Hand-over note, customer visit.

The customer is a toy brand that sells only online. They want a foldable mini camera quadcopter for beginners from eight years up, flown in living rooms. They plan on 100,000 a year. Parcels get thrown about, and an aircraft that arrives with a broken or floppy arm comes straight back.

What they need:

- Folded, without its propeller guards, it goes into the lidded compartment of their controller, which is 70 × 70 × 40 mm inside.
- Open, with guards on, it is no more than 140 mm square. Ready to fly it weighs no more than 35 g.
- It flies for 5.4 minutes of mixed play on a charge. It holds its height when the sticks are let go, and sends live 720p video to a phone over Wi-Fi.
- It opens and folds by hand. The arms must stay open in flight without the child locking anything.
- Flown against a wall at full power, its blades stay off the wall.
- It survives a 1 m fall onto a hard floor. Whatever a child can grip also has to stand the 0.34 N m twist of the toy test.
- Propellers and guards are changed without tools. The cell is reached only with a tool.
- Use and charging are indoors, at 0 to 40 °C. EN 71-1 and EN 62115 apply.

It must work with two things that they already have: the 2.4 GHz controller, and a USB charging lead that gives 5 V through a two-pin plug of 1.25 mm pitch.

The maker is a general toy firm with moulding, printing, sheet-metal, die-cutting and assembly shops, and the usual suppliers of electronics, motors, cells, springs, fasteners, turned parts, textiles and packaging.

# The design

## What the aircraft has to carry and survive

I plan on 31 g with guards, or 0.30 N, so each rotor lifts 0.076 N in hover. For control in a room I want nearly twice that at full power.

The hard loads come from hands and floors. A 0.34 N m twist on an arm with its motor 16.8 mm from the pivot is 20 N at the motor. I take the 1 m fall as 300 times gravity: 91 N in all, or 23 N a foot if it lands flat.

## Large rotors in a 70 mm compartment

Hover power falls as the rotor grows. The cell holds 0.29 Ah × 3.7 V = 1.07 Wh, and I expect a mean of 9.7 W in play, of which about 1.1 W feeds the electronics. That gives 6.6 minutes with 45 mm propellers. With 35 mm ones the rotors' share rises by 45/35, the total reaches 12.2 W, and the flight lasts 5.3 minutes, which is too short even before the changes below add mass. So the propellers are 45 mm, and the fold has to hide them.

The pivots stand on a 36 mm square. If front and rear arms fold toward each other, two motors share a side with their axes 5.5 mm apart, and the pods are 8.4 mm across. They clash, and moved apart their propellers still would at one height. If all four arms swing the same way, like a pinwheel, each side gets one motor and one propeller. A swing of 110° with the blades turned along the sides gives 59.2 × 59.2 mm, and all propellers can stay at one height.

Open, neighbouring rotors are 59.8 mm apart, which leaves 14.8 mm between blade circles.

## Motors and cell

Brushless motors would last longer, but need three leads through each moving hub and a three-phase driver each. I take brushed coreless motors, 6 × 15 mm, with the propeller pressed straight on the 0.8 mm shaft.

The motor gives 0.64 mN m per ampere. I estimate hover at 18,900 rpm and 0.61 A, or 0.39 mN m, against 0.5 mN m lasting. At 25,000 rpm thrust is (25/18.9)² = 1.7 times the weight, somewhat less than I want. That takes 1.1 A, or 0.70 mN m: under the 0.9 mN m peak but over the lasting rating, so full thrust is for short climbs. The voltage suffices only while the cell is well charged: 1.68 V of back-EMF plus 1.1 A × 1.8 ohm makes 3.66 V.

The controller holds the four motors to 4.4 A together. With 0.3 A for the electronics that is 4.7 A, and the cell can give 7.2 A, its plug 5 A.

## Arms that stay open by themselves

Two of the rotors push their arms toward folding, with at most 0.9 mN m. Friction alone would wear away. A separate steel spring at each pivot would work, but adds four small pieces to place. Instead a band of the lower shell, 1.3 mm thick, wraps each hub and carries a pawl that drops behind a cam at either end of the swing.

The pawl rides at most 0.5 mm over the cam. Over a free length of 8.5 mm the strain is 1.5 × 1.3 × 0.5 / 8.5² = 1.35 %, which ABS stands for the moment of passing. At rest the cams still hold the band bent, by about 0.34 mm open and 0.23 mm folded, or 0.9 and 0.6 %, and under that ABS slackens with time and heat. I estimate 4 to 12 mN m to leave the open stop, still to be tested.

The band's root is also the open stop. The 0.34 N m twist puts 55 N on it at 6.15 mm from the pivot, so its foot is as deep as the lug and runs on under the beam. The beam sees 20 N × 10.65 mm there. If the lower half carries it alone, with 8.2 mm³ of section modulus, that is 26 MPa.

Each arm turns on a 3.1 mm post of the upper shell, with 0.15 mm of play. The post's tip stands in a cup of the lower shell, so it is held at both ends. A 1.4 mm screw goes up into it from below, and the same four screws close the body.

## Getting wires through a moving hub

Leads that simply cross the pivot would kink. Each pair runs round the sleeve under the hub's roof, turns down in a bight of 3.3 mm radius and comes back along a trough in the lug. As the arm folds, the bight rolls along and keeps its radius.

## Guards that come off

A full ring of the same radius round each rotor would be heavier and would meet its neighbours. Each guard is a 96° crescent on two struts that pass under the blades, at least 5.8 mm from them. Its collar clips round the motor pod over two small pips and pulls off downward. It must come off before the arms are folded.

At full thrust against a wall, one guard takes at most 0.53 N. Flown straight ahead, it touches beside one strut, which then carries 0.53 N × 17.5 mm over 0.54 mm³, or 17 MPa.

## Body and electronics

The cell lies lowest, on foam tape in the belly, which stands 2.7 mm above the floor. It is 8 mm thick, as a 6 mm one of 0.22 Ah would last only 4.3 minutes at the 35 g limit. The flight board is above it and the video board under the roof, with air on both sides. Slots in the belly, side and rear let heat out. A foam pad on the cell keeps two plugs home and gives as the pouch swells.

The barometer that holds height sits under open-cell foam, out of light and wash. The camera looks out of the nose at the shells' seam, and the charging socket and power switch are on the left, as seen from the front. The port is notched above and below, so that two fingernails can reach the plug.

## Moulding 100,000 sets

Shells and arm halves are injection-moulded in ABS, which is stiff enough for pivots and tough enough for snaps. Walls are about 1.0 to 1.2 mm. Each is parted at its seam, with draft on most walls. The pod's windows are open to the top and a notch lies under each pawl, so neither needs a side core.

Guards and propellers are PP, which bends before it breaks. The propellers come in two hands and two colours, green in front and black behind, so the child can see which way the aircraft points. Pads are die-cut foam. Motors, cell, camera, video module, connectors and screws are bought.

## Building it upside down

Each motor is pressed into an upper arm half, its leads are laid by hand, and the lower half snaps on. The upper shell lies on its roof and takes the video board and camera, the arms, then the flight board on two pins and two screws. The sockets for motors, video board and cell now face the fitter. The cell goes over them, the lower shell closes the body, and propellers and guards go on last. For service, four screws open the belly.

## Check against the brief

None of the changes called for below before release is in the model yet: it still has the present detent, the crescent guards and the unstrengthened pegs, posts, caps and beams, and no speed cap.

- Folded size: met, 59.2 × 59.2 × 33.2 mm in 70 × 70 × 40 mm, with the blades turned along the sides.
- Open size: met, 125 mm square against 140 mm.
- Mass: met as drawn, on an estimate of 31 g against 35 g. The changes below may add 4 g, which would leave no margin, so their mass has to be worked out before release and checked. At 35 g full thrust is only 1.7 × 31/35 = 1.5 times the weight, so control in a room is to be tested too.
- Flight time: 6.6 minutes on nominal capacity against 5.4, to be tested. Rotor power grows with mass to the power 1.5, so at the 35 g limit the mean is 8.6 W × (35/31)^1.5 + 1.1 W = 11.4 W, or 5.6 minutes. That margin is thin: the cages' drag comes on top, and may take no more than 0.5 W. Even without it, 5.4 minutes then need 96 % of the nominal capacity, which a cold or aged cell doesn't give. Before release the added mass must shrink, or mass be saved elsewhere for a larger cell within the 35 g.
- Height hold and 720p video: provided, to be tested in flight.
- Arms held open: missed against a wall. In free flight it is at least 4 mN m estimated against 0.9, to be tested, also after wear and warm storage. Against a wall that is too little: one front arm can see 0.53 N × 15.5 mm + 0.9 mN m = 9.1 mN m toward folding. Before release the detent must hold more than that at its weakest, and the hand force below rises with it. What band and cam do this within the strain that ABS stands, in passing and at rest, has to be worked out and tried.
- Opening and folding by hand: I estimate at most 12 mN m, or 0.7 N at the motor, for the present detent. One that holds 9.1 mN m at its weakest can take 12 × 9.1/4 = 27 mN m, or 1.6 N, to be tested with children.
- Blades off the wall: missed in a fast hit. For a steady push I estimate 17 MPa and 5 mm of bending if one strut takes it all, to be tested. The struts are soft, and a fast hit can push the crescent into the blades. Over the 8 mm to the blades a strut takes ½ × 0.53 N / 5 mm × (8 mm)² = 3.4 mJ, which is the aircraft at 0.5 m/s; at 2 m/s it brings 18 times as much, too much for thicker struts. Before release the cages named below must take such hits on many ribs, and the flight board must cap the speed to what they stand. It has no sensor for speed, so how it can do this has to be worked out with the cages.
- 1 m fall: missed when it lands on one foot. 23 N over a peg's 1.8 mm² is 13 MPa if it lands flat, but 51 MPa if one peg takes it all, past where ABS yields. Even flat, each pivot is tilted by 23 N × 16.8 mm = 0.39 N m, which is to be tested. Few falls end flat, so before release pegs, posts, caps and beams must be strengthened to take all 91 N on one foot, also aslant. At the pivot that is 91 N × 16.8 mm = 1.5 N m upright. Aslant it is up to 91 N × 24.8 mm = 2.3 N m, as the peg's tip lies 18 mm below the hub's middle, and at 35 g an eighth more. What form and material carry this has to be worked out.
- Thrown parcels: not shown, as no packaging is drawn yet. It has to be designed to keep blows off arms and pegs, and then drop-tested with the aircraft inside.
- 0.34 N m twist: the beam passes by calculation for a twist about the pivot, with 26 MPa against the 40 MPa or so at which ABS yields. A twist about the beam's own length, the stops, the guards and the propellers are to be tested.
- Tools: met for the present guards, which pull off, and for the cell, which is behind screws. Whether a child can pull off a pressed-on propeller is to be tested.
- 0 to 40 °C: charging is blocked below 0 °C. Heat at 40 °C is to be tested.
- EN 71-1 and EN 62115: missed at the blades, all else to be tested. The guards are bumpers and leave the blades open to fingers from above, below and inside. Before release they must become cages that keep fingers out all round, drawn in to share the 14.8 mm between blade circles; how these come off, and what they cost in mass, thrust and flight time, has to be worked out.
- Controller and charging lead: the radio band and the socket's pitch and pin count match. The link with their controller and the fit and polarity of their plug are to be tested. Sockets of this kind are rated for only about 30 matings, which is the likeliest cause of late returns. This stays open: a longer-lived socket that takes their plug must be found, or the customer asked whether the lead may change. The folded rear left arm also stands in front of the port, so the aircraft is charged open.

design.py (build123d, millimetres) builds the pieces and their assembly, and ends with product, the parts list, where each made piece names the folder of its shop programs. Its other words: bodies: what moves as one, the first standing still; joins: how the copies of a body hold; joints: a tree, each at 0 in the pose drawn; after: joints that move first; holds_by: the pair that keeps a setting, or hand, or load; lifted: off the floor for this move; flexible: thin and springy; stops: copies that meet at the end of a range; followers: pushed along until they touch; cables: drawn only; order: each copy with the way it comes from, and how far; show: about six seconds of the product at work; comes_out: pulls right out; limbs: a latch, tab or flap that bends as part of its piece; yearly: how many are made in a year; spec: the ratings, loads, sizes and flows of such a product; drives: what moves each axis; balances: it walks, flies, swims or balances. Part 1 of 2:

FILE: design.py
"""Folding pocket camera quadcopter, open and with its guards on, without its transmitter. The camera looks toward -y."""

import functools
import math

from build123d import *


WALL = 1.0
RIB_T = 1.2
DRAFT = 1.0
SLIGHT_DRAFT, LEAST_DRAFT = 0.6, 0.5
SHUT_OFF = 4  # the angle at which a mould's steel shuts on steel
INSIDE_R = 0.4

# Axes
PIVOT_XY = 18.0
PIVOT_R = PIVOT_XY * math.sqrt(2)
ARM_LENGTH = 16.8
FOLD = 110
CORNERS = {"front left": 225, "front right": 315, "rear right": 45, "rear left": 135}
SPIN = {"front left": 1, "front right": -1, "rear right": 1, "rear left": -1}  # 1: anticlockwise from above
BLADE_TURN = {"front left": 89, "front right": 88, "rear right": 94, "rear left": 85}  # from the arm

# Body
SEAM_Z = 17.4
WAIST_X, WAIST_Y = 15.2, 15.9
WAIST_Z0, LEDGE_Z, ROOF_Z = 14.2, 19.5, 25.8
ROOF_NOTCH, ROOF_SHOULDER, ROOF_TIP = (8.6, 0), (10.9, 6.0), (9.4, 9.4)
VALLEY_FOOT = (12.8, 0, LEDGE_Z)
RIDGE_FOOT = (14.0, 14.0, 22.9)
BELLY_W, BELLY_L, BELLY_Z0, BELLY_R = 23.6, 31.4, 2.7, 1.3
BELLY_EDGE, SHOULDER_R = 0.7, 0.8
BELLY_FLOOR, BELLY_WALL = 1.1, 1.15
WEB_W = 8.0
LUG_R, LUG_Z0 = 5.4, 12.5
CAP_R, CAP_Z0, CAP_Z1 = 5.6, 22.2, 23.5
CAP_DISH_R, CAP_DISH = 4.8, 0.3
SOCKET_R = 5.0  # the room in which a hub turns
NECK_R = SOCKET_R + WALL + 0.1
BAND_R, BAND_Z0, BAND_Z1, BAND_STEP = 6.8, 15.1, 18.6, 0.15
DOG_R, DOG_ANGLE, NIB_SPAN = 5.8, 30, 12

# Nose
NOSE_W, NOSE_Y, NOSE_Z0, NOSE_Z1 = 8.6, -16.4, 13.2, 21.5
BEZEL_D, BEZEL_Y = 7.2, -17.1
LENS_D, LENS_Y = 5.0, -17.3
LENS_PLAY = 0.2

# Port for the charge socket and the switch, on the left side
PORT_X, PORT_W, PORT_NOTCH = -16.0, 5.4, 1.4
HOOD_W, HOOD_Z1 = 9.6, 21.8
CREST_W, CREST_Z1 = 3.0, 22.4
SILL_W, SILL_Z0 = 12.4, 12.7

# Windows of the lamps in the front wall
LAMP_X, LAMP_WINDOW_W = 8.8, 2.4
LAMP_WINDOW_Z1 = 16.2  # as high as the lamp behind it

# Pivots and screws
POST_D, POST_PLAY, CUP_PLAY = 3.1, 0.15, 0.1
SCREW_D, SCREW_LENGTH, SCREW_HEAD_D, SCREW_HEAD_H = 1.4, 5, 2.7, 1.16
POST_Z0, CUP_Z1, HUB_PLAY = 14.5, 15.0, 0.1
PILOT_D, PILOT_DEPTH = 1.15, 7.7
SCREW_HOLE_D, SCREW_SINK_D, SCREW_Z = 1.7, 3.0, 13.7
GUTTER_W, CUP_R = 3.4, 2.6
FORK_W, FORK_R, FORK_Z0, FORK_DEPTH = 3.1, (5.35, 6.65), 13.65, 0.75

# Detent, with angles round the pivot from the open arm
BAND_IN_R, BAND_TIP, BAND_ROOT, BAND_END, BAND_TOE = 5.5, 229, 315, 355, 370
NIB_Z0, BAND_FOOT_Z1, BAND_ROOT_R = 12.9, 14.9, 1.2
PAWL_ANGLE, PAWL_AT, PAWL_R, PAWL_LEAD_IN = 236, 5.35, 0.6, 0.6
CAM_Z0, CAM_Z1 = BAND_Z0, SEAM_Z - 0.2
OPEN_CREST, OPEN_RAMP_R, OPEN_FLANK, OPEN_PAST = 5.25, 4.2, 50, 4
FOLDED_CREST, FOLDED_CAM_R, FOLDED_PAST = 5.15, 1.6, 11

# Arm
HUB_R = 4.8
ARM_Z0, ARM_SEAM_Z, ARM_Z1 = WAIST_Z0 + HUB_PLAY, 18.4, CAP_Z0 - HUB_PLAY
BEAM_W, CHANNEL_W = 3.6, 1.3
BAND_TOE_Z1 = ARM_Z0 - INSIDE_R  # under the beam
SLEEVE_D, SLEEVE_Z0 = 5.2, 16.5
HUB_FLOOR_Z0, HUB_FLOOR_Z1, HUB_OPENING = 15.2, 16.3, (-25, 75)
CLIP_X, CLIP_R = (5.8, 10.5), 0.45
TONGUE_X, TONGUE_T, TONGUE_H, HALVES_PLAY = 7.0, 1.2, 1.1, 0.1
POD_R, POD_Z1, POD_ROOF = 4.2, 26.8, 1.2
POD_KNEE_Z, POD_Z0, POD_TIP_R = 9.2, 4.4, 2.8
PEG_D = 1.8
WINDOW_W, WINDOW_Z0 = 3.1, 22.6
POD_MOUTH_D = 3.6
DUCT_REACH, DUCT_Z0 = 5.5, 7.7
LOOP_X, LOOP_W, LOOP_T, LOOP_GAP = 4.6, 4.7, 1.0, 2.3
LOOP_Z0, LOOP_ROOT_Z, CATCH_Z, LOOP_Z1 = 15.1, 16.0, 20.35, 21.5
BARB, CATCH_PLAY = 0.3, 0.15

# Motor: brushed coreless 615
MOTOR_D, MOTOR_LENGTH, SHAFT_D, SHAFT_OUT = 6.0, 15.0, 0.8, 5.0
MOTOR_Z1 = POD_Z1 - POD_ROOF
MOTOR_Z0 = MOTOR_Z1 - MOTOR_LENGTH
MOTOR_GRIP, MOTOR_PLAY, MOTOR_END_PLAY, SEAT_RIB_R = 0.1, 0.1, 0.3, 0.45
SHAFT_GRIP = 0.05

# Propeller, from the underside of its hub
PROP_Z = POD_Z1 + 0.5
PROP_HUB_D, PROP_NECK_D, PROP_H, PROP_NECK_H = 4.2, 3.5, 5.9, 1.5
PROP_DIMPLE = 0.15
PROP_BORE_DEPTH = MOTOR_Z1 + SHAFT_OUT - PROP_Z  # the shaft bottoms and so sets the gap over the pod
BLADE_Z = 3.0
BLADE_CAMBER = 0.04  # of the width
BLADE_T, BLADE_LAND, BLADE_BEVEL = 0.8, 0.25, 0.6  # as thin as PP fills
# radius, width in plan, pitch angle
BLADE = [(1.0, 3.2, 33), (3.5, 4.6, 30), (6.5, 5.9, 27), (11, 7.1, 22), (15, 7.3, 18), (18, 6.7, 16), (20, 5.6, 14.5), (21.4, 4.2, 13.5), (22.2, 2.7, 13), (22.5, 1.8, 13)]

# Guard, about the motor's axis
COLLAR_Z0, COLLAR_Z1, COLLAR_T = 11.6, 15.8, 1.1
COLLAR_GRIP = 0.11
PIP_R, PIP_H, PIP_Z = 0.9, 0.22, COLLAR_Z0 - 0.6
PIP_LANE_W = 1.4
STRUT_ANGLE, STRUT_W, STRUT_T, STRUT_BEND = 40, 1.9, 1.4, 8.0
STRUT = [(4.4, 15.0), (25.2, 20.9), (31.2, 32.4)]  # radius and height of root, knee and top
BOW_Z0, BOW_T = 31.9, 1.2
BOW_ANGLE, BOW_TIP_R, BOW_TIP_W = 48, 31.2, 1.7
BOW_IN_R, BOW_OUT_R = 30.5, 34.0

# Flight board and its bosses in the upper shell
BOARD_Z0, BOARD_T = 16.1, 0.8
BOARD_Z1 = BOARD_Z0 + BOARD_T
BOSS_X, BOSS_Y = 12.4, 8.6
BOARD_SCREWS, BOARD_PINS = ([(s * BOSS_X, s * turn * BOSS_Y) for s in (-1, 1)] for turn in (1, -1))
SCREW_BOSS_D, PIN_SHOULDER_L = 3.4, 2.8
BOARD_PIN_D, BOARD_PIN_H, BOARD_HOLE_D = 1.5, 1.3, 1.6

# Vents under the belly and the right side, and slots in the rear wall
VENT_W, VENT_PITCH, VENTS, VENT_Y = 1.2, 3.0, 5, (11.0, 13.8)
BELLY_VENT_X, BELLY_VENT_L, BELLY_VENT_PITCH = 8.8, 5.0, 7.0
SIDE_VENT_X, SIDE_VENT_L = 13.0, 7.0
REAR_SLOTS = [k * LAMP_X / 2 for k in range(-2, 3)]

# Camera head
CAMERA_W, CAMERA_T = 6.0, 3.0
CAMERA_Y = NOSE_Y + WALL + 0.5
CAMERA_PLAY = 0.1
CAMERA_RIB_X, CAMERA_RIB_Z0 = 2.8, 18.4

# Parts on the flight board: Molex Pico-EZmate sockets underneath, and a PicoBlade for the charging lead
BOARD_LEFT, BOARD_RIGHT, BOARD_Y, BOARD_WAIST_Y, BOARD_CORNER = 14.7, 13.9, 15.5, 14.3, 25.8
BOARD_NOTCH_W, BOARD_NOTCH_Y = 8.0, -9.6
PITCH, PIN_D = 1.25, 0.32
SOCKET_L, SOCKET_H, SOCKET_DEPTH = 4.2, 3.4, 3.0
PLUG_T, PLUG_OUT, PLUG_GRIP = 2.2, 1.0, 0.04
FLAT_PITCH, FLAT_SOCKET_L, FLAT_SOCKET_H, FLAT_WALL = 1.2, 4.5, 1.4, 0.6
FLAT_PLUG_L, FLAT_PLUG_H, FLAT_PLUG_Z = 3.6, 1.3, 0.25
MOTOR_SOCKET_XY, VIDEO_SOCKET_Y, CELL_SOCKET_Y = (10.2, 10.6), -6.3, 8.75  # the faces by which the leads leave
CHARGE_SOCKET_X = -15.5  # its mouth
SWITCH_X, SWITCH_SIZE, SWITCH_TRAVEL = -14.1, (2.6, 6.7, 1.4), 1.5
SWITCH_PEG_D, SWITCH_PEG_X, SWITCH_PEG_Y = 0.9, 1.27, 1.5
KNOB_W, KNOB_T, KNOB_OUT = 1.3, 0.8, 2.6
BAROMETER_AT, BAROMETER_SIZE = (-6.2, 0), (2.0, 2.5, 0.95)
ANTENNA_AT = (-3.65, 13.1)

# Cell in the belly
TAPE_T, PAD_CORNER = 0.5, 1.0
CELL_W, CELL_T, CELL_Y0, CELL_Y1 = 20.0, 8.0, -13.8, 11.2
CELL_END_L, CELL_END_T = 2.8, 3.6
CELL_Z0 = BELLY_Z0 + BELLY_FLOOR + TAPE_T
CELL_TAPE_SIZE = (15.0, 18.0)
BOARD_PAD_SIZE, BOARD_PAD_Y = (8.0, 14.0, 3.0), 1.2

# Video board under the roof, with air on both sides and the flight board between it and the cell
VIDEO_SIZE, VIDEO_CORNER, VIDEO_PARTS_H, VIDEO_PLAY = (20.0, 15.0, 0.6), 1.0, 0.9, 0.1
VIDEO_Z0 = 20.9
VIDEO_Z1 = VIDEO_Z0 + VIDEO_SIZE[2]
VIDEO_RIB_L = 4.2  # from a boss's middle
BAROMETER_FOAM_SIZE = (5.0, 5.0, VIDEO_Z0 - BOARD_Z1)

# Leads of AWG 30, at the motors in strands of 0.05, and of AWG 28 at the cell
LEAD_D, CELL_LEAD_D, RIBBON_T = 0.5, 0.75, 0.15
BIGHT_ANGLE = 104  # where the motor's leads turn back in the hub of the open arm
ANTENNA_X, ANTENNA_Y, ANTENNA_Z = 7.7, 8.3, 23.4


def polar(radius, angle):
    return radius * math.cos(math.radians(angle)), radius * math.sin(math.radians(angle))


def lean(height, draft=DRAFT):
    """How far a drafted wall leans over that height."""
    return height * math.tan(math.radians(draft))


def level(z):
    return Plane.XY.offset(z)


def side_plane(x):
    """Sketch plane across x, on which the sketch's axes are y and z."""
    return Plane.YZ.offset(x)


def front_plane(y):
    """Sketch plane across y, on which the sketch's axes are x and z; it faces -y."""
    return Plane.XZ.offset(-y)


def pivots(z=0.0):
    """The four pivots at that height, each with its x along the open arm."""
    return [Rot(0, 0, angle) * Pos(PIVOT_R, 0, z) for angle in CORNERS.values()]


ON_FLOOR = (Align.CENTER, Align.CENTER, Align.MIN)


def drafted(plan, z0, z1, draft=DRAFT):
    """The plan at its full size at z0, tapering up or down toward z1."""
    with BuildPart() as body:
        extrude(Pos(0, 0, z0) * plan, amount=abs(z1 - z0), dir=(0, 0, 1), taper=draft)
        if z1 < z0:
            mirror(about=level(z0), mode=Mode.REPLACE)
    return body.part


@functools.cache
def waist(z, inset=0.0):
    """The body's sides from the seam to z: a square from pivot to pivot, drawn in between them."""
    p = PIVOT_XY
    with BuildSketch() as plan:
        Polygon((WAIST_X, 0), (p, p), (0, WAIST_Y), (-p, p), (-WAIST_X, 0), (-p, -p), (0, -WAIST_Y), (p, -p), align=None)
        if inset:
            offset(amount=-inset, kind=Kind.INTERSECTION)
    with BuildPart() as body:
        extrude(Pos(0, 0, SEAM_Z) * plan.sketch, amount=abs(z - SEAM_Z), dir=(0, 0, 1))
        draft(body.faces().filter_by(Axis.Z, reverse=True), level(SEAM_Z), DRAFT)
        if z < SEAM_Z:
            mirror(about=level(SEAM_Z), mode=Mode.REPLACE)
    return body.part


def facet(a, b, c):
    """The plane through three corners of the roof, facing up."""
    normal = (Vector(b) - Vector(a)).cross(Vector(c) - Vector(a))
    return Plane(a, z_dir=normal if normal.Z > 0 else -normal)


def roof(inset=0.0):
    """The faceted roof: a flat star, with a ridge to each pivot and a valley to each side."""
    notch, shoulder, tip = ((*p, ROOF_Z) for p in (ROOF_NOTCH, ROOF_SHOULDER, ROOF_TIP))
    facets = [(notch, shoulder, VALLEY_FOOT), (shoulder, tip, RIDGE_FOOT)]
    facets += [[(y, x, z) for x, y, z in corners] for corners in facets]
    with BuildPart() as body:
        with Locations((0, 0, SEAM_Z)):
            Box(PIVOT_R, PIVOT_R, ROOF_Z - SEAM_Z - inset, align=Align.MIN)
        for corners in facets:
            split(bisect_by=facet(*corners).offset(-inset), keep=Keep.BOTTOM)
        mirror(about=Plane.YZ)
        mirror(about=Plane.XZ)
        with Locations((0, 0, SEAM_Z)):
            Box(2 * PIVOT_R, 2 * PIVOT_R, LEDGE_Z - SEAM_Z - inset, align=ON_FLOOR)
        add(waist(ROOF_Z + 1, inset), mode=Mode.INTERSECT)
    return body.part


def block(x0, x1, y0, y1, z0, z1, draft=DRAFT, radius=0.0):
    """A block that has its full size at z0 and tapers toward z1."""
    with BuildSketch() as plan:
        with Locations(((x0 + x1) / 2, (y0 + y1) / 2)):
            Rectangle(x1 - x0, y1 - y0)
        if radius:
            fillet(plan.vertices(), radius)
    return drafted(plan.sketch, z0, z1, draft)


def drum(radius, z0, z1, draft=DRAFT):
    """A cylinder about z that has its full radius at z0 and tapers toward z1."""
    with BuildPart() as body:
        with BuildSketch(Plane.XZ):
            Polygon((0, z0), (radius, z0), (radius - lean(abs(z1 - z0), draft), z1), (0, z1), align=None)
        revolve(axis=Axis.Z)
    return body.part


def rounded(solid, end):
    """The solid with the edges of its top (1) or bottom (-1) face rounded: a room's inside corners."""
    with BuildPart() as body:
        add(solid)
        fillet(body.faces().sort_by(Axis.Z, reverse=end > 0)[0].edges(), INSIDE_R)
    return body.part


def shouldered(solid, axis):
    """The block with its two top edges along that axis rounded."""
    with BuildPart() as body:
        add(solid)
        fillet(body.edges().filter_by(axis).group_by(Axis.Z)[-1], SHOULDER_R)
    return body.part


def bezel(side):
    """The half of the ring round the lens that lies above (1) or below (-1) the seam."""
    with BuildPart() as ring:
        with BuildSketch(front_plane(NOSE_Y + WALL / 2)):
            with Locations((0, SEAM_Z)):
                Circle(BEZEL_D / 2)
        extrude(amount=NOSE_Y + WALL / 2 - BEZEL_Y)
        chamfer(ring.faces().sort_by(Axis.Y)[0].edges(), 0.25)
        split(bisect_by=level(SEAM_Z), keep=Keep.TOP if side > 0 else Keep.BOTTOM)
    return ring.part


def lens_hole():
    with BuildPart() as hole:
        with BuildSketch(front_plane(CAMERA_Y + 0.1)):
            with Locations((0, SEAM_Z)):
                Circle((LENS_D + LENS_PLAY) / 2)
        extrude(amount=CAMERA_Y - LENS_Y + 0.5)
    return hole.part


@functools.cache
def upper_skin():
    """The upper shell as one solid, without its caps."""
    with BuildPart() as skin:
        with Locations(*pivots()):
            add(drum(NECK_R, SEAM_Z, CAP_Z0, SLIGHT_DRAFT))
        add(waist(ROOF_Z), mode=Mode.INTERSECT)
        add(roof())
        add(shouldered(block(-NOSE_W / 2, NOSE_W / 2, NOSE_Y, -ROOF_NOTCH[0], SEAM_Z, NOSE_Z1), Axis.Y))
        add(bezel(1))
        add(shouldered(block(PORT_X, -ROOF_NOTCH[0], -HOOD_W / 2, HOOD_W / 2, SEAM_Z, HOOD_Z1), Axis.X))
        add(block(PORT_X + PORT_NOTCH + 0.2, -ROOF_NOTCH[0], -CREST_W / 2, CREST_W / 2, HOOD_Z1, CREST_Z1))
    return skin.part


@functools.cache
def upper_room():
    half = CAMERA_W / 2 + 2 * CAMERA_PLAY
    with BuildPart() as room:
        add(roof(WALL))
        add(block(-half, half, CAMERA_Y - CAMERA_PLAY, -ROOF_NOTCH[0], SEAM_Z, SEAM_Z + CAMERA_W / 2 + CAMERA_PLAY))
        add(block(PORT_X + WALL, -ROOF_NOTCH[0], WALL - HOOD_W / 2, HOOD_W / 2 - WALL, SEAM_Z, HOOD_Z1 - WALL))
        with Locations(*pivots()):
            add(drum(NECK_R + 0.1, ROOF_Z, SEAM_Z - 1, SLIGHT_DRAFT), mode=Mode.SUBTRACT)
    return room.part


def port_notch(z):
    """The port's window, open up or down to z, so that two fingernails reach the charging plug."""
    return block(PORT_X - 1, PORT_X + PORT_NOTCH, -PORT_W / 2, PORT_W / 2, SEAM_Z, z)


def pilot(depth):
    """The hole into which a 1.4 tapping screw cuts, from z = 0 upward."""
    with BuildPart() as hole:
        add(drum(PILOT_D / 2, 0, depth, SLIGHT_DRAFT))
        Cone(SCREW_D / 2, PILOT_D / 2 - 0.05, 0.3, align=ON_FLOOR)
    return hole.part


def post_radius(z):
    return POST_D / 2 - lean(CAP_Z0 - z, SLIGHT_DRAFT)


def pivot_post():
    """The post under a cap: the arm turns on it and the screw cuts into it."""
    with BuildPart() as post:
        add(drum(POST_D / 2, CAP_Z0, POST_Z0, SLIGHT_DRAFT))
        chamfer(post.edges().sort_by(Axis.Z)[0], 0.2)
        with Locations((0, 0, POST_Z0)):
            add(pilot(PILOT_DEPTH), mode=Mode.SUBTRACT)
    return post.part


def lead_fork():
    """Holds a motor's two leads where they leave the hub, until the lower shell's gutter shuts them in."""
    with BuildPart() as fork:
        add(block(-FORK_R[1], -FORK_R[0], -FORK_W / 2, FORK_W / 2, ROOF_Z, FORK_Z0, SLIGHT_DRAFT))
        with Locations((-FORK_R[0], 0, FORK_Z0)):
            Box(4 * WALL, 2 * LEAD_D, FORK_DEPTH, align=ON_FLOOR, mode=Mode.SUBTRACT)
        chamfer(fork.edges().group_by(Axis.Z)[0].filter_by(Axis.X).filter_by_position(Axis.Y, -2 * LEAD_D, 2 * LEAD_D), 0.15)
    return fork.part


def video_ribs():
    """A rib from each boss carries a corner of the video board on a step."""
    width, length, _ = VIDEO_SIZE
    aim = Vector(width / 2 - VIDEO_CORNER - BOSS_X, length / 2 - VIDEO_CORNER - BOSS_Y)
    with BuildPart() as ribs:
        with Locations(Location((BOSS_X, BOSS_Y), math.degrees(math.atan2(aim.Y, aim.X)))):
            add(block(0, VIDEO_RIB_L, -RIB_T / 2, RIB_T / 2, ROOF_Z, VIDEO_Z0 - 0.5, SLIGHT_DRAFT))
        mirror(about=Plane.YZ)
        mirror(about=Plane.XZ)
        with BuildSketch(level(VIDEO_Z1)):
            RectangleRounded(width + 2 * VIDEO_PLAY, length + 2 * VIDEO_PLAY, VIDEO_CORNER + VIDEO_PLAY)
        extrude(amount=-2 * WALL, taper=-10, mode=Mode.SUBTRACT)
    return ribs.part


def pivot_cap():
    with BuildPart() as cap:
        add(drum(CAP_R, CAP_Z0, CAP_Z1))
        with Locations((0, 0, CAP_Z1 - CAP_DISH)):
            Cone(CAP_DISH_R - CAP_DISH / 2, CAP_DISH_R, CAP_DISH, align=ON_FLOOR, mode=Mode.SUBTRACT)
        fillet(cap.faces().sort_by(Axis.Z)[-1].outer_wire().edges(), 0.3)
    return cap.part


@functools.cache
def make_upper_shell():
    with BuildPart() as inner:
        # The flight board is set by two pins and screwed to the other two bosses; two ribs back the camera
        add(video_ribs())
        with Locations(*BOARD_SCREWS):
            add(drum(SCREW_BOSS_D / 2, ROOF_Z, BOARD_Z1, SLIGHT_DRAFT))
            add(Pos(0, 0, BOARD_Z1) * pilot(SCREW_LENGTH + WALL), mode=Mode.SUBTRACT)
        with Locations(*BOARD_PINS):
            add(block(-RIB_T / 2, RIB_T / 2, -PIN_SHOULDER_L / 2, PIN_SHOULDER_L / 2, ROOF_Z, BOARD_Z1, LEAST_DRAFT))
            add(drum(BOARD_PIN_D / 2 + lean(ROOF_Z - BOARD_Z1, LEAST_DRAFT), ROOF_Z, BOARD_Z1, LEAST_DRAFT))
            add(drum(BOARD_PIN_D / 2, BOARD_Z1, BOARD_Z1 - BOARD_PIN_H, 0))
        chamfer(inner.edges().group_by(Axis.Z)[0], 0.3)
        with Locations(*pivots()):
            add(lead_fork())
        with Locations((-CAMERA_RIB_X, 0), (CAMERA_RIB_X, 0)):
            back = CAMERA_Y + CAMERA_T + 1.5 * CAMERA_PLAY
            add(block(-RIB_T / 2, RIB_T / 2, back, back + 2 * WALL, ROOF_Z, CAMERA_RIB_Z0, SLIGHT_DRAFT))
        add(roof(WALL / 2) + block(-PIVOT_XY, PIVOT_XY, -PIVOT_XY, PIVOT_XY, SEAM_Z, LUG_Z0), mode=Mode.INTERSECT)
    with BuildPart() as shell:
        add(upper_skin())
        add(upper_room(), mode=Mode.SUBTRACT)
        with Locations(*pivots()):
            add(drum(SOCKET_R + lean(CAP_Z0 - SEAM_Z, SLIGHT_DRAFT), SEAM_Z, CAP_Z0, SLIGHT_DRAFT), mode=Mode.SUBTRACT)
            add(pivot_cap())
            add(pivot_post())
        add(lens_hole(), mode=Mode.SUBTRACT)
        add(port_notch(HOOD_Z1), mode=Mode.SUBTRACT)
        add(inner.part)
    return shell.part


def tray(inset=0.0):
    """The waist below the seam, which is deeper along the two webs that carry the lugs."""
    with BuildPart() as body:
        with PolarLocations(0, 2, 45, 180):
            add(block(-PIVOT_R, PIVOT_R, inset - WEB_W / 2, WEB_W / 2 - inset, WAIST_Z0 + inset, LUG_Z0 + inset))
        add(block(-PIVOT_R, PIVOT_R, -PIVOT_R, PIVOT_R, SEAM_Z, WAIST_Z0 + inset, 0))
        add(waist(LUG_Z0 + inset, inset), mode=Mode.INTERSECT)
    return body.part


@functools.cache
def lower_skin():
    """The lower shell as one solid, without its lugs."""
    with BuildPart() as skin:
        add(block(-BELLY_W / 2, BELLY_W / 2, -BELLY_L / 2, BELLY_L / 2, WAIST_Z0, BELLY_Z0, SLIGHT_DRAFT, BELLY_R))
        fillet(skin.faces().sort_by(Axis.Z)[0].edges(), BELLY_EDGE)
        add(tray())
        add(block(-NOSE_W / 2, NOSE_W / 2, NOSE_Y, -ROOF_NOTCH[0], SEAM_Z, NOSE_Z0))
        add(bezel(-1))
        add(block(PORT_X, -ROOF_NOTCH[0], -SILL_W / 2, SILL_W / 2, SEAM_Z, SILL_Z0))
    return skin.part


@functools.cache
def lower_room():
    half = CAMERA_W / 2 + 2 * CAMERA_PLAY
    with BuildPart() as room:
        add(tray(WALL))
        with Locations(*pivots()):
            add(drum(BAND_R + 0.1, LUG_Z0, SEAM_Z + 1, SLIGHT_DRAFT), mode=Mode.SUBTRACT)
        x, y = BELLY_W / 2 - BELLY_WALL, BELLY_L / 2 - BELLY_WALL
        add(rounded(block(-x, x, -y, y, WAIST_Z0 + WALL, BELLY_Z0 + BELLY_FLOOR, SLIGHT_DRAFT, BELLY_R - 0.6), -1))
        add(block(-half, half, CAMERA_Y - CAMERA_PLAY, -ROOF_NOTCH[0], SEAM_Z, SEAM_Z - CAMERA_W / 2 - CAMERA_PLAY))
        add(block(PORT_X + WALL, -ROOF_NOTCH[0], WALL - SILL_W / 2, SILL_W / 2 - WALL, SEAM_Z, SILL_Z0 + WALL))
        # Room behind the front lamps' windows, and for the heads of the board's screws
        with Locations((-LAMP_X, -BELLY_L / 2), (LAMP_X, -BELLY_L / 2)):
            add(block(-LAMP_WINDOW_W / 2, LAMP_WINDOW_W / 2, -0.16, WALL, SEAM_Z, WAIST_Z0 + WALL, 0))
        with Locations(*BOARD_SCREWS):
            add(drum(SCREW_HEAD_D / 2 + 0.25, SEAM_Z, BOARD_Z0 - SCREW_HEAD_H - 0.15))
    return room.part


def band_plan(start, end, inside=HUB_R, outside=BAND_R):
    """A part of the wall round a hub, between two angles."""
    with BuildSketch() as plan:
        with BuildLine():
            outer, inner = (CenterArc((0, 0), radius, start, end - start) for radius in (outside, inside))
            Line(outer @ 0, inner @ 0)
            Line(outer @ 1, inner @ 1)
        make_face()
    return plan.sketch


def beam_way():
    """The room of the open arm's beam. Its side is the stop's face, which leans as the beam does and has a round root just under it."""
    side = BEAM_W / 2 + lean(BAND_Z1 - ARM_SEAM_Z, SLIGHT_DRAFT)
    return rounded(block(HUB_R - INSIDE_R, BAND_R + WALL, -side, side, BAND_Z1, BAND_TOE_Z1, SLIGHT_DRAFT), -1)


@functools.cache
def pivot_lug():
    """A lug with the band that wraps the hub. The band's root stops the open arm, the nib the dog of the folded one."""
    with BuildPart() as band:
        # The band is the detent's spring: it stands on the lug beside the beam and is free toward the body
        # Its foot is as deep as the lug and runs on under the beam as a toe, which holds it when the arm is forced on its stop
        add(drafted(band_plan(BAND_ROOT, BAND_TOE, BAND_IN_R), SEAM_Z, LUG_Z0, SLIGHT_DRAFT))
        add(drafted(band_plan(BAND_TIP, BAND_END, BAND_IN_R), SEAM_Z, BAND_Z0, SLIGHT_DRAFT))
        fillet(band.edges().filter_by(GeomType.LINE).sort_by_distance((*polar(BAND_IN_R + WALL / 2, BAND_ROOT), BAND_Z0))[0], BAND_ROOT_R)
        add(drafted(band_plan(BAND_TIP, BAND_END, outside=BAND_R - BAND_STEP), SEAM_Z, BAND_Z1, SLIGHT_DRAFT))
    with BuildPart() as lug:
        add(drum(LUG_R, WAIST_Z0, LUG_Z0))
        fillet(lug.edges().sort_by(Axis.Z)[0], 0.4)
        add(drum(CUP_R, LUG_Z0 + WALL, CUP_Z1))
        add(band.part)
        add(drafted(band_plan(BAND_ROOT, BAND_TOE, outside=BAND_R - WALL), SEAM_Z, LUG_Z0, SLIGHT_DRAFT))
        add(beam_way(), mode=Mode.SUBTRACT)
        add(drafted(band_plan(FOLD + DOG_ANGLE, FOLD + DOG_ANGLE + NIB_SPAN), SEAM_Z, NIB_Z0, SLIGHT_DRAFT))
    return lug.part


def pawl():
    """The tooth at the band's tip. Its cone lets it ride onto the hub's cam as the shell is put on."""
    with BuildPart() as tooth:
        with Locations(Pos(polar(PAWL_AT, PAWL_ANGLE))):
            add(drum(PAWL_R, BAND_Z0, SEAM_Z - PAWL_LEAD_IN, 0))
            add(drum(PAWL_R, SEAM_Z - PAWL_LEAD_IN, SEAM_Z, 30))
    return tooth.part


def under_pawl(z):
    """The notch in the lug's rim through which the mould reaches the pawl's underside, up to z."""
    with BuildPart() as notch:
        with Locations(Rot(0, 0, PAWL_ANGLE)):
            add(block(PAWL_AT - PAWL_R - 0.2, BAND_R, -PAWL_R - 0.2, PAWL_R + 0.2, LUG_Z0, z, SHUT_OFF))
    return notch.part


def pivot_hollow():
    """What is cut from the lower shell at a pivot."""
    with BuildPart() as hollow:
        add(drum(SOCKET_R, BAND_FOOT_Z1, WAIST_Z0, SLIGHT_DRAFT))
        add(drum(BAND_IN_R + lean(BAND_Z1 - SEAM_Z, SLIGHT_DRAFT), BAND_Z1, BAND_FOOT_Z1, SLIGHT_DRAFT))
        add(under_pawl(BAND_FOOT_Z1))
        # The motor's leads come down into a trough and leave under the hub by a gutter
        with BuildSketch(level(LUG_Z0 + WALL)):
            Circle(HUB_R - WALL)
        extrude(amount=WAIST_Z0 - LUG_Z0 - WALL)
        add(block(-BAND_R - 1, -CUP_R - 0.2, -GUTTER_W / 2, GUTTER_W / 2, SEAM_Z, LUG_Z0 + WALL))
        # A cup in the trough's middle holds the post's tip sideways, and hides the screw's head under it
        add(drum(CUP_R, LUG_Z0 + WALL, CUP_Z1), mode=Mode.SUBTRACT)
        add(drum(post_radius(CUP_Z1) + CUP_PLAY / 2, CUP_Z1, POST_Z0, SLIGHT_DRAFT))
        with Locations((0, 0, CUP_Z1 - 0.15)):
            Cone(post_radius(CUP_Z1), post_radius(CUP_Z1) + 0.25, 0.15, align=ON_FLOOR)
        with Locations((0, 0, LUG_Z0)):
            Cylinder(SCREW_HOLE_D / 2, POST_Z0 - LUG_Z0, align=ON_FLOOR)
            Cylinder(SCREW_SINK_D / 2, SCREW_Z - LUG_Z0, align=ON_FLOOR)
    return hollow.part


def lamp_window(x):
    """A front lamp's window, cut up into the wall from under the waist."""
    return block(x - LAMP_WINDOW_W / 2, x + LAMP_WINDOW_W / 2, -PIVOT_XY, -BELLY_L / 2, WAIST_Z0, LAMP_WINDOW_Z1, SHUT_OFF)


def rear_slot(x):
    """The rear lamps shine through the outer slots; all let air in."""
    outside = WAIST_Y + (PIVOT_XY - WAIST_Y) * (abs(x) + LAMP_WINDOW_W) / PIVOT_XY + 0.1
    return block(x - LAMP_WINDOW_W / 2, x + LAMP_WINDOW_W / 2, BELLY_L / 2 - WALL, outside, SEAM_Z, WAIST_Z0 + WALL, SHUT_OFF)


@functools.cache
def make_lower_shell():
    with BuildPart() as shell:
        add(lower_skin())
        with Locations(*pivots()):
            add(pivot_lug())
        add(lower_room(), mode=Mode.SUBTRACT)
        with Locations(*pivots()):
            add(pivot_hollow(), mode=Mode.SUBTRACT)
            add(pawl())
        add(lens_hole(), mode=Mode.SUBTRACT)
        add(port_notch(SILL_Z0), mode=Mode.SUBTRACT)
        add([lamp_window(x) for x in (-LAMP_X, LAMP_X)] + [rear_slot(x) for x in REAR_SLOTS], mode=Mode.SUBTRACT)
        # Air passes from the belly's vents round the cell and the boards to the windows and the port
        floor = BELLY_Z0 + BELLY_FLOOR
        with GridLocations(VENT_PITCH, 0, VENTS, 1):
            add(block(-VENT_W / 2, VENT_W / 2, *VENT_Y, floor, BELLY_Z0, radius=INSIDE_R), mode=Mode.SUBTRACT)
        with GridLocations(2 * BELLY_VENT_X, BELLY_VENT_PITCH, 2, 3):
            add(block(-VENT_W / 2, VENT_W / 2, -BELLY_VENT_L / 2, BELLY_VENT_L / 2, floor, BELLY_Z0, radius=INSIDE_R), mode=Mode.SUBTRACT)
        with Locations((SIDE_VENT_X, 0)):
            add(block(-VENT_W / 2, VENT_W / 2, -SIDE_VENT_L / 2, SIDE_VENT_L / 2, WAIST_Z0 + WALL, WAIST_Z0, radius=INSIDE_R), mode=Mode.SUBTRACT)
    return shell.part


AT_MOTOR = Pos(ARM_LENGTH, 0, 0)


def hub_dog(z):
    """The ridge at the beam's root that meets the body when the arm is folded, from the seam to z."""
    with BuildSketch() as plan:
        Polygon((HUB_R / 2, 0), (DOG_R, 0), polar(DOG_R, DOG_ANGLE), polar(HUB_R / 2, DOG_ANGLE), align=None)
    return drafted(plan.sketch, ARM_SEAM_Z, z, SLIGHT_DRAFT)


@functools.cache
def arm_top_skin():
    with BuildPart() as skin:
        with Locations(AT_MOTOR):
            add(drum(POD_R, ARM_SEAM_Z, POD_Z1))
        fillet(skin.edges().sort_by(Axis.Z)[-1], 0.4)
        add(drum(HUB_R, ARM_SEAM_Z, ARM_Z1, SLIGHT_DRAFT))
        add(block(0, ARM_LENGTH, -BEAM_W / 2, BEAM_W / 2, ARM_SEAM_Z, ARM_Z1, SLIGHT_DRAFT))
        add(hub_dog(ARM_Z1))
    return skin.part


def pod_windows():
    """Four windows that show the can; the pod's roof hangs on the fingers between them."""
    with BuildPart() as window:
        with BuildSketch(side_plane(MOTOR_D / 2 - 0.6)) as opening:
            flare = lean(POD_Z1 + 1 - WINDOW_Z0, 3)
            Polygon((-WINDOW_W / 2, WINDOW_Z0), (WINDOW_W / 2, WINDOW_Z0), (WINDOW_W / 2 + flare, POD_Z1 + 1), (-WINDOW_W / 2 - flare, POD_Z1 + 1), align=None)
            fillet(opening.vertices().group_by(Axis.Y)[0], 0.7)
        extrude(amount=POD_R)
        add(drum(MOTOR_D / 2 - 0.05, WINDOW_Z0, POD_Z1 + 1, 3), mode=Mode.SUBTRACT)
    with BuildPart() as windows:
        with Locations(AT_MOTOR):
            with PolarLocations(0, 4, 45):
                add(window.part)
    return windows.part


def motor_seat():
    """Room for the 615 motor's 6 mm can, which is pressed between four ribs up to the pod's roof."""
    depth = MOTOR_Z1 - ARM_SEAM_Z
    with BuildPart() as seat:
        add(drum((MOTOR_D + MOTOR_PLAY) / 2 + lean(depth, SLIGHT_DRAFT), ARM_SEAM_Z, MOTOR_Z1, SLIGHT_DRAFT))
        with Locations((0, 0, ARM_SEAM_Z)):
            with PolarLocations((MOTOR_D - MOTOR_GRIP) / 2 + SEAT_RIB_R, 4):
                Cylinder(SEAT_RIB_R, depth, align=ON_FLOOR, mode=Mode.SUBTRACT)
            Cone(MOTOR_D / 2 + 0.25, MOTOR_D / 2 - 0.15, 0.6, align=ON_FLOOR)
            Cylinder(POD_MOUTH_D / 2, POD_Z1 - ARM_SEAM_Z, align=ON_FLOOR)
    return seat.part


@functools.cache
def make_arm_top():
    with BuildPart() as arm:
        add(arm_top_skin())
        # Room for the leads in hub and beam, and the sleeve that turns on the post
        add(rounded(drum(HUB_R - WALL, ARM_SEAM_Z, ARM_Z1 - WALL), 1), mode=Mode.SUBTRACT)
        add(rounded(block(0, ARM_LENGTH, -CHANNEL_W / 2, CHANNEL_W / 2, ARM_SEAM_Z, ARM_Z1 - WALL, 0), 1), mode=Mode.SUBTRACT)
        with Locations((HUB_R - WALL - 0.2, 0)):
            add(drum(CHANNEL_W / 2 + 0.4, ARM_SEAM_Z, ARM_Z1 - WALL), mode=Mode.SUBTRACT)
        add(drum(SLEEVE_D / 2, ARM_Z1 - WALL, SLEEVE_Z0, SLIGHT_DRAFT))
        # Two pairs of ribs grip the leads in the beam while the lower half is put on
        with Locations(*[(x, side * (LEAD_D + CLIP_R)) for x in CLIP_X for side in (-1, 1)]):
            add(drum(CLIP_R, ARM_Z1 - WALL / 2, ARM_SEAM_Z + WALL, 0))
            add(drum(CLIP_R, ARM_SEAM_Z + WALL, ARM_SEAM_Z + WALL / 2, 30))
        add(drum((POST_D + POST_PLAY) / 2, CAP_Z0, SLEEVE_Z0, SLIGHT_DRAFT), mode=Mode.SUBTRACT)
        with Locations((0, 0, ARM_Z1 - 0.4)):
            Cone(POST_D / 2, POST_D / 2 + 0.4, 0.4, align=ON_FLOOR, mode=Mode.SUBTRACT)
        with Locations(AT_MOTOR):
            add(motor_seat(), mode=Mode.SUBTRACT)
        add(pod_windows(), mode=Mode.SUBTRACT)
        # Catch for the lower half's loop
        x0, x1 = ARM_LENGTH + POD_R - WALL / 2, ARM_LENGTH + LOOP_X + BARB
        with BuildSketch(Plane.XZ):
            Polygon((x0, ARM_SEAM_Z), (x0 + 0.5, ARM_SEAM_Z), (x1, CATCH_Z - 0.4), (x1, CATCH_Z), (x0, CATCH_Z), align=None)
        extrude(amount=LOOP_GAP / 2 - 0.15, both=True)
    return arm.part


def pod_radius(z):
    """The lower pod's radius at that height."""
    return POD_R - lean(ARM_SEAM_Z - z, SLIGHT_DRAFT)


def pip_lane():
    """Above each pip the mould's other half comes down a shallow lane in the pod, so that the pip is no undercut."""
    flare = lean(ARM_SEAM_Z - PIP_Z, SHUT_OFF)
    return block(POD_R - WALL / 2 - flare, POD_R + 2 * PIP_H + flare, -PIP_LANE_W / 2 - flare, PIP_LANE_W / 2 + flare, ARM_SEAM_Z, PIP_Z, SHUT_OFF)


def cam_plan():
    """The detent's cams. Open, the pawl rests on the steep flank behind a long ramp and presses the arm on its stop; folded, on a gentle hump."""
    with BuildSketch() as open_cam:
        with Locations((OPEN_CREST - OPEN_RAMP_R, 0)):
            Circle(OPEN_RAMP_R)
        with Locations(Location((OPEN_CREST, 0), OPEN_FLANK)):
            Rectangle(2 * HUB_R, 4 * HUB_R, align=(Align.MIN, Align.CENTER), mode=Mode.SUBTRACT)
        fillet(open_cam.vertices().sort_by(Axis.X)[-1], 0.3)
    with BuildSketch() as plan:
        with Locations(Rot(0, 0, PAWL_ANGLE - OPEN_PAST)):
            add(open_cam.sketch)
        with Locations(polar(FOLDED_CREST - FOLDED_CAM_R, PAWL_ANGLE - FOLD + FOLDED_PAST)):
            Circle(FOLDED_CAM_R)
    return plan.sketch


@functools.cache
def arm_bottom_skin():
    with BuildPart() as pod:
        with BuildSketch(Plane.XZ) as outline:
            tip = PEG_D / 2 - lean(POD_Z0, 2)
            Polygon((0, 0), (tip, 0), (PEG_D / 2, POD_Z0), (POD_TIP_R, POD_Z0), (pod_radius(POD_KNEE_Z), POD_KNEE_Z), (POD_R, ARM_SEAM_Z), (0, ARM_SEAM_Z), align=None)
            for corner, radius in (((tip, 0), 0.5), ((PEG_D / 2, POD_Z0), 0.5), ((POD_TIP_R, POD_Z0), 0.6), ((POD_R, POD_KNEE_Z), 6)):
                fillet(outline.vertices().sort_by_distance(corner)[0], radius)
        revolve(axis=Axis.Z)
        # The guard's collar snaps over two pips
        with PolarLocations(0, 2, 90):
            add(pip_lane() - drum(pod_radius(PIP_Z) - 0.02, PIP_Z, ARM_SEAM_Z, LEAST_DRAFT), mode=Mode.SUBTRACT)
        with Locations((0, 0, PIP_Z)):
            with PolarLocations(pod_radius(PIP_Z) + PIP_H - PIP_R, 2, 90):
                Sphere(PIP_R, rotation=(0, 0, 180))
    with BuildPart() as skin:
        with Locations(AT_MOTOR):
            add(pod.part)
        add(drum(HUB_R, ARM_SEAM_Z, ARM_Z0, SLIGHT_DRAFT))
        add(block(0, ARM_LENGTH, -BEAM_W / 2, BEAM_W / 2, ARM_SEAM_Z, ARM_Z0, SLIGHT_DRAFT))
        add(hub_dog(ARM_Z0))
        extrude(Pos(0, 0, CAM_Z0) * cam_plan(), amount=CAM_Z1 - CAM_Z0, dir=(0, 0, 1))
        add(block(ARM_LENGTH - DUCT_REACH, ARM_LENGTH, lean(ARM_SEAM_Z - ARM_Z0, SLIGHT_DRAFT) - BEAM_W / 2, BEAM_W / 2 - lean(ARM_SEAM_Z - ARM_Z0, SLIGHT_DRAFT), ARM_Z0, DUCT_Z0, SLIGHT_DRAFT))
    return skin.part


@functools.cache
def pod_loop():
    """The strap on the pod's outer side that snaps over the upper half's catch."""
    x0, x1 = ARM_LENGTH + LOOP_X, ARM_LENGTH + LOOP_X + LOOP_T
    with BuildPart() as loop:
        with BuildSketch(side_plane(x0)) as strap:
            with Locations((0, ARM_SEAM_Z)):
                Rectangle(LOOP_W, LOOP_Z1 - ARM_SEAM_Z, align=(Align.CENTER, Align.MIN))
            fillet(strap.vertices().group_by(Axis.Y)[-1], 0.8)
        extrude(amount=LOOP_T)
        add(block(x0, x1, -LOOP_W / 2, LOOP_W / 2, ARM_SEAM_Z, LOOP_ROOT_Z, 0))
        add(block(ARM_LENGTH + MOTOR_D / 2, x1, -LOOP_W / 2, LOOP_W / 2, LOOP_ROOT_Z, LOOP_Z0, 0))
        fillet(loop.edges().group_by(Axis.Z)[0].sort_by(Axis.X)[-1], 0.6)
        add(block(ARM_LENGTH, x1 + 1, -LOOP_GAP / 2, LOOP_GAP / 2, LOOP_Z0, CATCH_Z + CATCH_PLAY, DRAFT), mode=Mode.SUBTRACT)
    return loop.part


def under_hub_floor():
    return drum(HUB_R - WALL, ARM_Z0, HUB_FLOOR_Z0)


def hub_floor():
    """The lower half's own bearing on the post, behind the cams. The leads pass down through its open sector."""
    start, end = HUB_OPENING
    with BuildPart() as floor:
        with BuildSketch(level(HUB_FLOOR_Z0)):
            Circle(HUB_R - WALL / 2)
            Polygon((0, 0), *[polar(2 * HUB_R, angle) for angle in (start, (start + end) / 2, end)], align=None, mode=Mode.SUBTRACT)
        extrude(amount=HUB_FLOOR_Z1 - HUB_FLOOR_Z0)
        bore = post_radius(HUB_FLOOR_Z1) + POST_PLAY / 2
        add(drum(bore, HUB_FLOOR_Z1, HUB_FLOOR_Z0, SLIGHT_DRAFT), mode=Mode.SUBTRACT)
        with Locations((0, 0, HUB_FLOOR_Z1 - 0.3)):
            Cone(bore - 0.05, bore + 0.25, 0.3, align=ON_FLOOR, mode=Mode.SUBTRACT)
    return floor.part


def hub_rib():
    """Stands against the upper half's sleeve, so that the loop can't slide off its catch."""
    with BuildPart() as rib:
        add(block(WALL / 2 - HUB_R, -SLEEVE_D / 2, -RIB_T / 2, RIB_T / 2, HUB_FLOOR_Z1, ARM_SEAM_Z - 0.3, LEAST_DRAFT))
        chamfer(rib.edges().group_by(Axis.Z)[-1].sort_by(Axis.X)[-1], 0.3)
    return rib.part


@functools.cache
def arm_bottom_room():
    """Room for the motor and its leads. Three ribs just under the end cap catch the motor if it is pushed down."""
    with BuildPart() as pod:
        with BuildSketch(Plane.XZ):
            bore = (MOTOR_D + MOTOR_PLAY) / 2
            Polygon((0, POD_Z0 + WALL), (POD_TIP_R - 0.8, POD_Z0 + WALL), (bore, POD_KNEE_Z), (bore + lean(ARM_SEAM_Z - POD_KNEE_Z, LEAST_DRAFT), ARM_SEAM_Z), (0, ARM_SEAM_Z), align=None)
        revolve(axis=Axis.Z)
        with PolarLocations(0, 3):
            add(block(POD_TIP_R - 1, POD_R, -RIB_T / 2, RIB_T / 2, POD_Z0, MOTOR_Z0 - MOTOR_END_PLAY, SLIGHT_DRAFT), mode=Mode.SUBTRACT)
    with BuildPart() as room:
        add(drum(HUB_R - WALL, ARM_SEAM_Z, HUB_FLOOR_Z0, SLIGHT_DRAFT))
        add(under_hub_floor())
        with Locations(AT_MOTOR):
            add(pod.part)
        add(rounded(block(0, ARM_LENGTH, -CHANNEL_W / 2, CHANNEL_W / 2, ARM_SEAM_Z, ARM_Z0 + WALL, SLIGHT_DRAFT), -1))
        add(rounded(block(ARM_LENGTH - DUCT_REACH + WALL, ARM_LENGTH, 0.04 - CHANNEL_W / 2, CHANNEL_W / 2 - 0.04, ARM_Z0 + WALL + INSIDE_R, DUCT_Z0 + WALL, SLIGHT_DRAFT), -1))
    return room.part


@functools.cache
def make_arm_bottom():
    with BuildPart() as arm:
        add(arm_bottom_skin())
        add(pod_loop())
        add(arm_bottom_room(), mode=Mode.SUBTRACT)
        add(hub_floor())
        add(hub_rib())
        # The tongue sets the upper half in line
        add(block(TONGUE_X, TONGUE_X + TONGUE_T, -BEAM_W / 2 + WALL / 2, BEAM_W / 2 - WALL / 2, ARM_Z0 + WALL / 2, ARM_SEAM_Z, SLIGHT_DRAFT))
        add(block(TONGUE_X + 0.05, TONGUE_X + TONGUE_T - 0.05, HALVES_PLAY - CHANNEL_W / 2, CHANNEL_W / 2 - HALVES_PLAY, ARM_SEAM_Z, ARM_SEAM_Z + TONGUE_H, 0))
        chamfer(arm.edges().filter_by(Axis.X).filter_by_position(Axis.Z, ARM_SEAM_Z + TONGUE_H - 0.01, ARM_SEAM_Z + TONGUE_H + 0.01), 0.25)
    return arm.part


def blade_section(radius, width, pitch, spin):
    """A thin cambered blade, bevelled from its back to a narrow land at both edges; the leading edge is the high one."""
    rise, half = spin * math.tan(math.radians(pitch)), width / 2
    at = lambda y, up: (y, BLADE_Z + rise * y + BLADE_CAMBER * width * (1 - (y / half) ** 2) + up - BLADE_LAND / 2)
    with BuildSketch(side_plane(radius)) as section:
        with BuildLine():
            Spline(at(-half, 0), at(0, 0), at(half, 0))
            Spline(at(BLADE_BEVEL - half, BLADE_T), at(0, BLADE_T), at(half - BLADE_BEVEL, BLADE_T))
            for side in (-1, 1):
                Polyline(at(side * half, 0), at(side * half, BLADE_LAND), at(side * (half - BLADE_BEVEL), BLADE_T))
        make_face()
    return section.sketch


@functools.cache
def propeller(spin):
    with BuildPart() as blade:
        loft([blade_section(*row, spin) for row in BLADE])
    with BuildPart() as prop:
        with BuildSketch(Plane.XZ) as hub:
            r, neck = PROP_HUB_D / 2, PROP_NECK_D / 2
            Polygon((0, 0), (neck, 0), (r, PROP_NECK_H), (r, PROP_H - 1.4), (r - 0.1, PROP_H), (0, PROP_H), align=None)
            fillet(hub.vertices().group_by(Axis.Y)[-1].sort_by(Axis.X)[-1], 1.1)
        revolve(axis=Axis.Z)
        with PolarLocations(0, 2):
            add(blade.part)
        # Seat of the 0.8 mm shaft, with its lead-in, and the gate's dimple in the nose
        Cylinder((SHAFT_D - SHAFT_GRIP) / 2, PROP_BORE_DEPTH, align=ON_FLOOR, mode=Mode.SUBTRACT)
        Cone(SHAFT_D / 2 + 0.3, SHAFT_D / 2 - 0.1, 0.4, align=ON_FLOOR, mode=Mode.SUBTRACT)
        with Locations((0, 0, PROP_H - PROP_DIMPLE)):
            Cone(0.55, 0.65, PROP_DIMPLE, align=ON_FLOOR, mode=Mode.SUBTRACT)
    return prop.part


def make_propeller_a():
    """Turns clockwise, seen from above."""
    return propeller(-1)


def make_propeller_b():
    """Turns anticlockwise."""
    return propeller(1)


def bow_outline():
    """The guard's crescent in plan, with round tips."""
    with BuildSketch() as outline:
        with BuildLine():
            half = BOW_TIP_W / 2
            inner, outer = ([polar(BOW_TIP_R + way * half, s * BOW_ANGLE) for s in (-1, 1)] for way in (-1, 1))
            ThreePointArc(outer[0], (BOW_OUT_R, 0), outer[1])
            ThreePointArc(inner[0], (BOW_IN_R, 0), inner[1])
            for ends in zip(inner, outer):
                Line(*ends)
        make_face()
        fillet(outline.vertices(), 0.6)
    return outline.sketch


def collar_dip():
    """The dip in the collar's rim that takes the root of the pod's loop."""
    return block(0, LOOP_X + LOOP_T + 0.3, -LOOP_W / 2 - 0.2, LOOP_W / 2 + 0.2, COLLAR_Z1 + 0.5, LOOP_Z0, SHUT_OFF)


@functools.cache
def make_guard():
    with BuildPart() as strut:
        with BuildLine(Plane.XZ) as path:
            FilletPolyline(*STRUT, radius=STRUT_BEND)
        with BuildSketch(Plane(path.line @ 0, x_dir=(0, 1, 0), z_dir=path.line % 0)):
            with BuildLine():
                w, t, crown = STRUT_W / 2, STRUT_T / 2, 0.2
                for s in (-1, 1):
                    ThreePointArc((s * (w - crown), -t), (s * w, 0), (s * (w - crown), t))
                    Line((crown - w, s * t), (w - crown, s * t))
            make_face()
        sweep(path=path.wire())
    with BuildPart() as guard:
        with BuildSketch(level(BOW_Z0)):
            add(bow_outline())
        extrude(amount=BOW_T)
        fillet(guard.faces().sort_by(Axis.Z)[-1].edges(), 0.35)
        with PolarLocations(0, 2, -STRUT_ANGLE, 4 * STRUT_ANGLE):
            add(strut.part)
        # The collar is a spring clip round the pod, between the loop's root and the pips; its gap takes the duct and the beam, which keep it from turning
        bore = pod_radius(COLLAR_Z1) - COLLAR_GRIP
        add(drum(bore + COLLAR_T, COLLAR_Z1, COLLAR_Z0, SLIGHT_DRAFT))
        add(drum(bore, COLLAR_Z1, COLLAR_Z0, SLIGHT_DRAFT), mode=Mode.SUBTRACT)
        with Locations((0, 0, COLLAR_Z1 - 0.4)):
            Cone(bore - 0.1, bore + 0.25, 0.4, align=ON_FLOOR, mode=Mode.SUBTRACT)
        add(block(-2 * POD_R, 0, -BEAM_W / 2 - 0.1, BEAM_W / 2 + 0.1, COLLAR_Z1, COLLAR_Z0, SLIGHT_DRAFT), mode=Mode.SUBTRACT)
        add(collar_dip(), mode=Mode.SUBTRACT)
    return guard.part


def signs(corner):
    return [math.copysign(1, v) for v in polar(1, CORNERS[corner])]


def pin_row(ways, pitch=PITCH):
    return [(k - (ways - 1) / 2) * pitch for k in range(ways)]

def under_board(x, y, heading):
    """The place of a socket on the board's underside, whose leads leave at x, y along that heading."""
    return Pos(x, y, BOARD_Z0) * Rot(0, 0, heading - 90) * Rot(180, 0, 0)


def motor_socket_place(corner):
    sx, sy = signs(corner)
    return under_board(sx * MOTOR_SOCKET_XY[0], sy * MOTOR_SOCKET_XY[1], 0 if sx > 0 else 180)


VIDEO_SOCKET_PLACE = under_board(0, VIDEO_SOCKET_Y, 270)
CELL_SOCKET_PLACE = under_board(0, CELL_SOCKET_Y, 90)
CHARGE_SOCKET_PLACE = Pos(CHARGE_SOCKET_X, 0, BOARD_Z1) * Rot(0, 0, -90)
SWITCH_PLACE = Pos(SWITCH_X, 0, BOARD_Z0)
PLUG_IN_FLAT = Pos(0, FLAT_SOCKET_L / 2, FLAT_PLUG_Z)
PLUG_IN_LYING = Pos(0, 0, SOCKET_H / 2) * Rot(90, 0, 0)


def board_outline():
    """Corners of the flight board: out to the wall at the lamps, cut back at the pivots, notched for the camera."""
    side, end = BOARD_CORNER - BOARD_LEFT, BOARD_CORNER - BOARD_Y
    right, left = [(BOARD_RIGHT, 2), (BOARD_LEFT, 6), (BOARD_LEFT, side), (end, BOARD_Y)], [(-end, BOARD_Y), (-BOARD_LEFT, side)]
    half = BOARD_NOTCH_W / 2
    edge = BOARD_WAIST_Y + (BOARD_Y - BOARD_WAIST_Y) * half / end
    front = lambda corners: [(x, -y) for x, y in reversed(corners)]
    return right + [(0, BOARD_WAIST_Y)] + left + front(left) + [(-half, -edge), (-half, BOARD_NOTCH_Y), (half, BOARD_NOTCH_Y), (half, -edge)] + front(right)


def board_face():
    with BuildSketch() as face:
        Polygon(*board_outline(), align=None)
        fillet(face.vertices(), 1.0)
    return face.sketch


def make_flight_board():
    with BuildPart() as board:
        with BuildSketch():
            add(board_face())
            with Locations(*BOARD_SCREWS, *BOARD_PINS):
                Circle(BOARD_HOLE_D / 2, mode=Mode.SUBTRACT)
            with Locations(*[(SWITCH_X + SWITCH_PEG_X, s * SWITCH_PEG_Y) for s in (-1, 1)]):
                Circle(SWITCH_PEG_D / 2, mode=Mode.SUBTRACT)
        extrude(amount=BOARD_T)
    return board.part


def socket_width(ways, pitch=PITCH):
    return (ways - 1) * pitch + 3.0


def flat_plug(ways, grip=0.0):
    """Pico-EZmate 78172 housing."""
    with BuildPart() as body:
        Box(socket_width(ways, FLAT_PITCH) - 2 * FLAT_WALL - grip, FLAT_PLUG_L - grip, FLAT_PLUG_H, align=ON_FLOOR)
    return body.part


def flat_socket(ways):
    """Pico-EZmate 78171 header: a tray into which the plug is pressed flat. The leads leave at y = 0, which keys it."""
    width = socket_width(ways, FLAT_PITCH)
    with BuildPart() as body:
        Box(width, FLAT_SOCKET_L, FLAT_SOCKET_H, align=(Align.CENTER, Align.MIN, Align.MIN))
        add(PLUG_IN_FLAT * flat_plug(ways, PLUG_GRIP), mode=Mode.SUBTRACT)
        with Locations((0, 0, FLAT_SOCKET_H / 2)):
            Box(width - 3 * FLAT_WALL, FLAT_PLUG_L, FLAT_PLUG_H, align=ON_FLOOR, mode=Mode.SUBTRACT)
    return body.part


def make_motor_socket():
    return flat_socket(2)


def make_motor_plug():
    return flat_plug(2)


def make_video_socket():
    return flat_socket(3)


def make_video_plug():
    return flat_plug(3)


def make_cell_socket():
    return flat_socket(5)


def make_cell_plug():
    return flat_plug(5)


def charge_plug(grip=0.0):
    """The charging lead's PicoBlade 51021 housing; z = 0 is the socket's mouth, and a rib keys it."""
    with BuildPart() as body:
        with Locations((0, 0, -SOCKET_DEPTH)):
            Box(socket_width(2) - 1 - grip, PLUG_T - grip, SOCKET_DEPTH, align=ON_FLOOR)
            with Locations((0, PLUG_T / 2, 0)):
                Box(PITCH, 0.6, SOCKET_DEPTH, align=ON_FLOOR)
        Box(socket_width(2), PLUG_T + 0.4, PLUG_OUT, align=ON_FLOOR)
    return body.part


def make_charge_socket():
    """PicoBlade 53261 header with solder tabs; its mouth is at y = 0 and faces -y."""
    ways = 2
    with BuildPart() as body:
        Box(socket_width(ways), SOCKET_L, SOCKET_H, align=(Align.CENTER, Align.MIN, Align.MIN))
        with Locations((0, 1.0)):
            Box(socket_width(ways) + 3, 2.2, 1.2, align=(Align.CENTER, Align.MIN, Align.MIN))
        add(PLUG_IN_LYING * charge_plug(PLUG_GRIP), mode=Mode.SUBTRACT)
        with Locations(*[(x, SOCKET_L) for x in pin_row(ways)]):
            Box(PIN_D, 1.0, 0.2, align=(Align.CENTER, Align.MIN, Align.MIN))
        with Locations(*[(x, 0.8, SOCKET_H / 2) for x in pin_row(ways)]):
            Box(PIN_D, SOCKET_DEPTH, PIN_D, align=(Align.CENTER, Align.MIN, Align.CENTER))
    return body.part
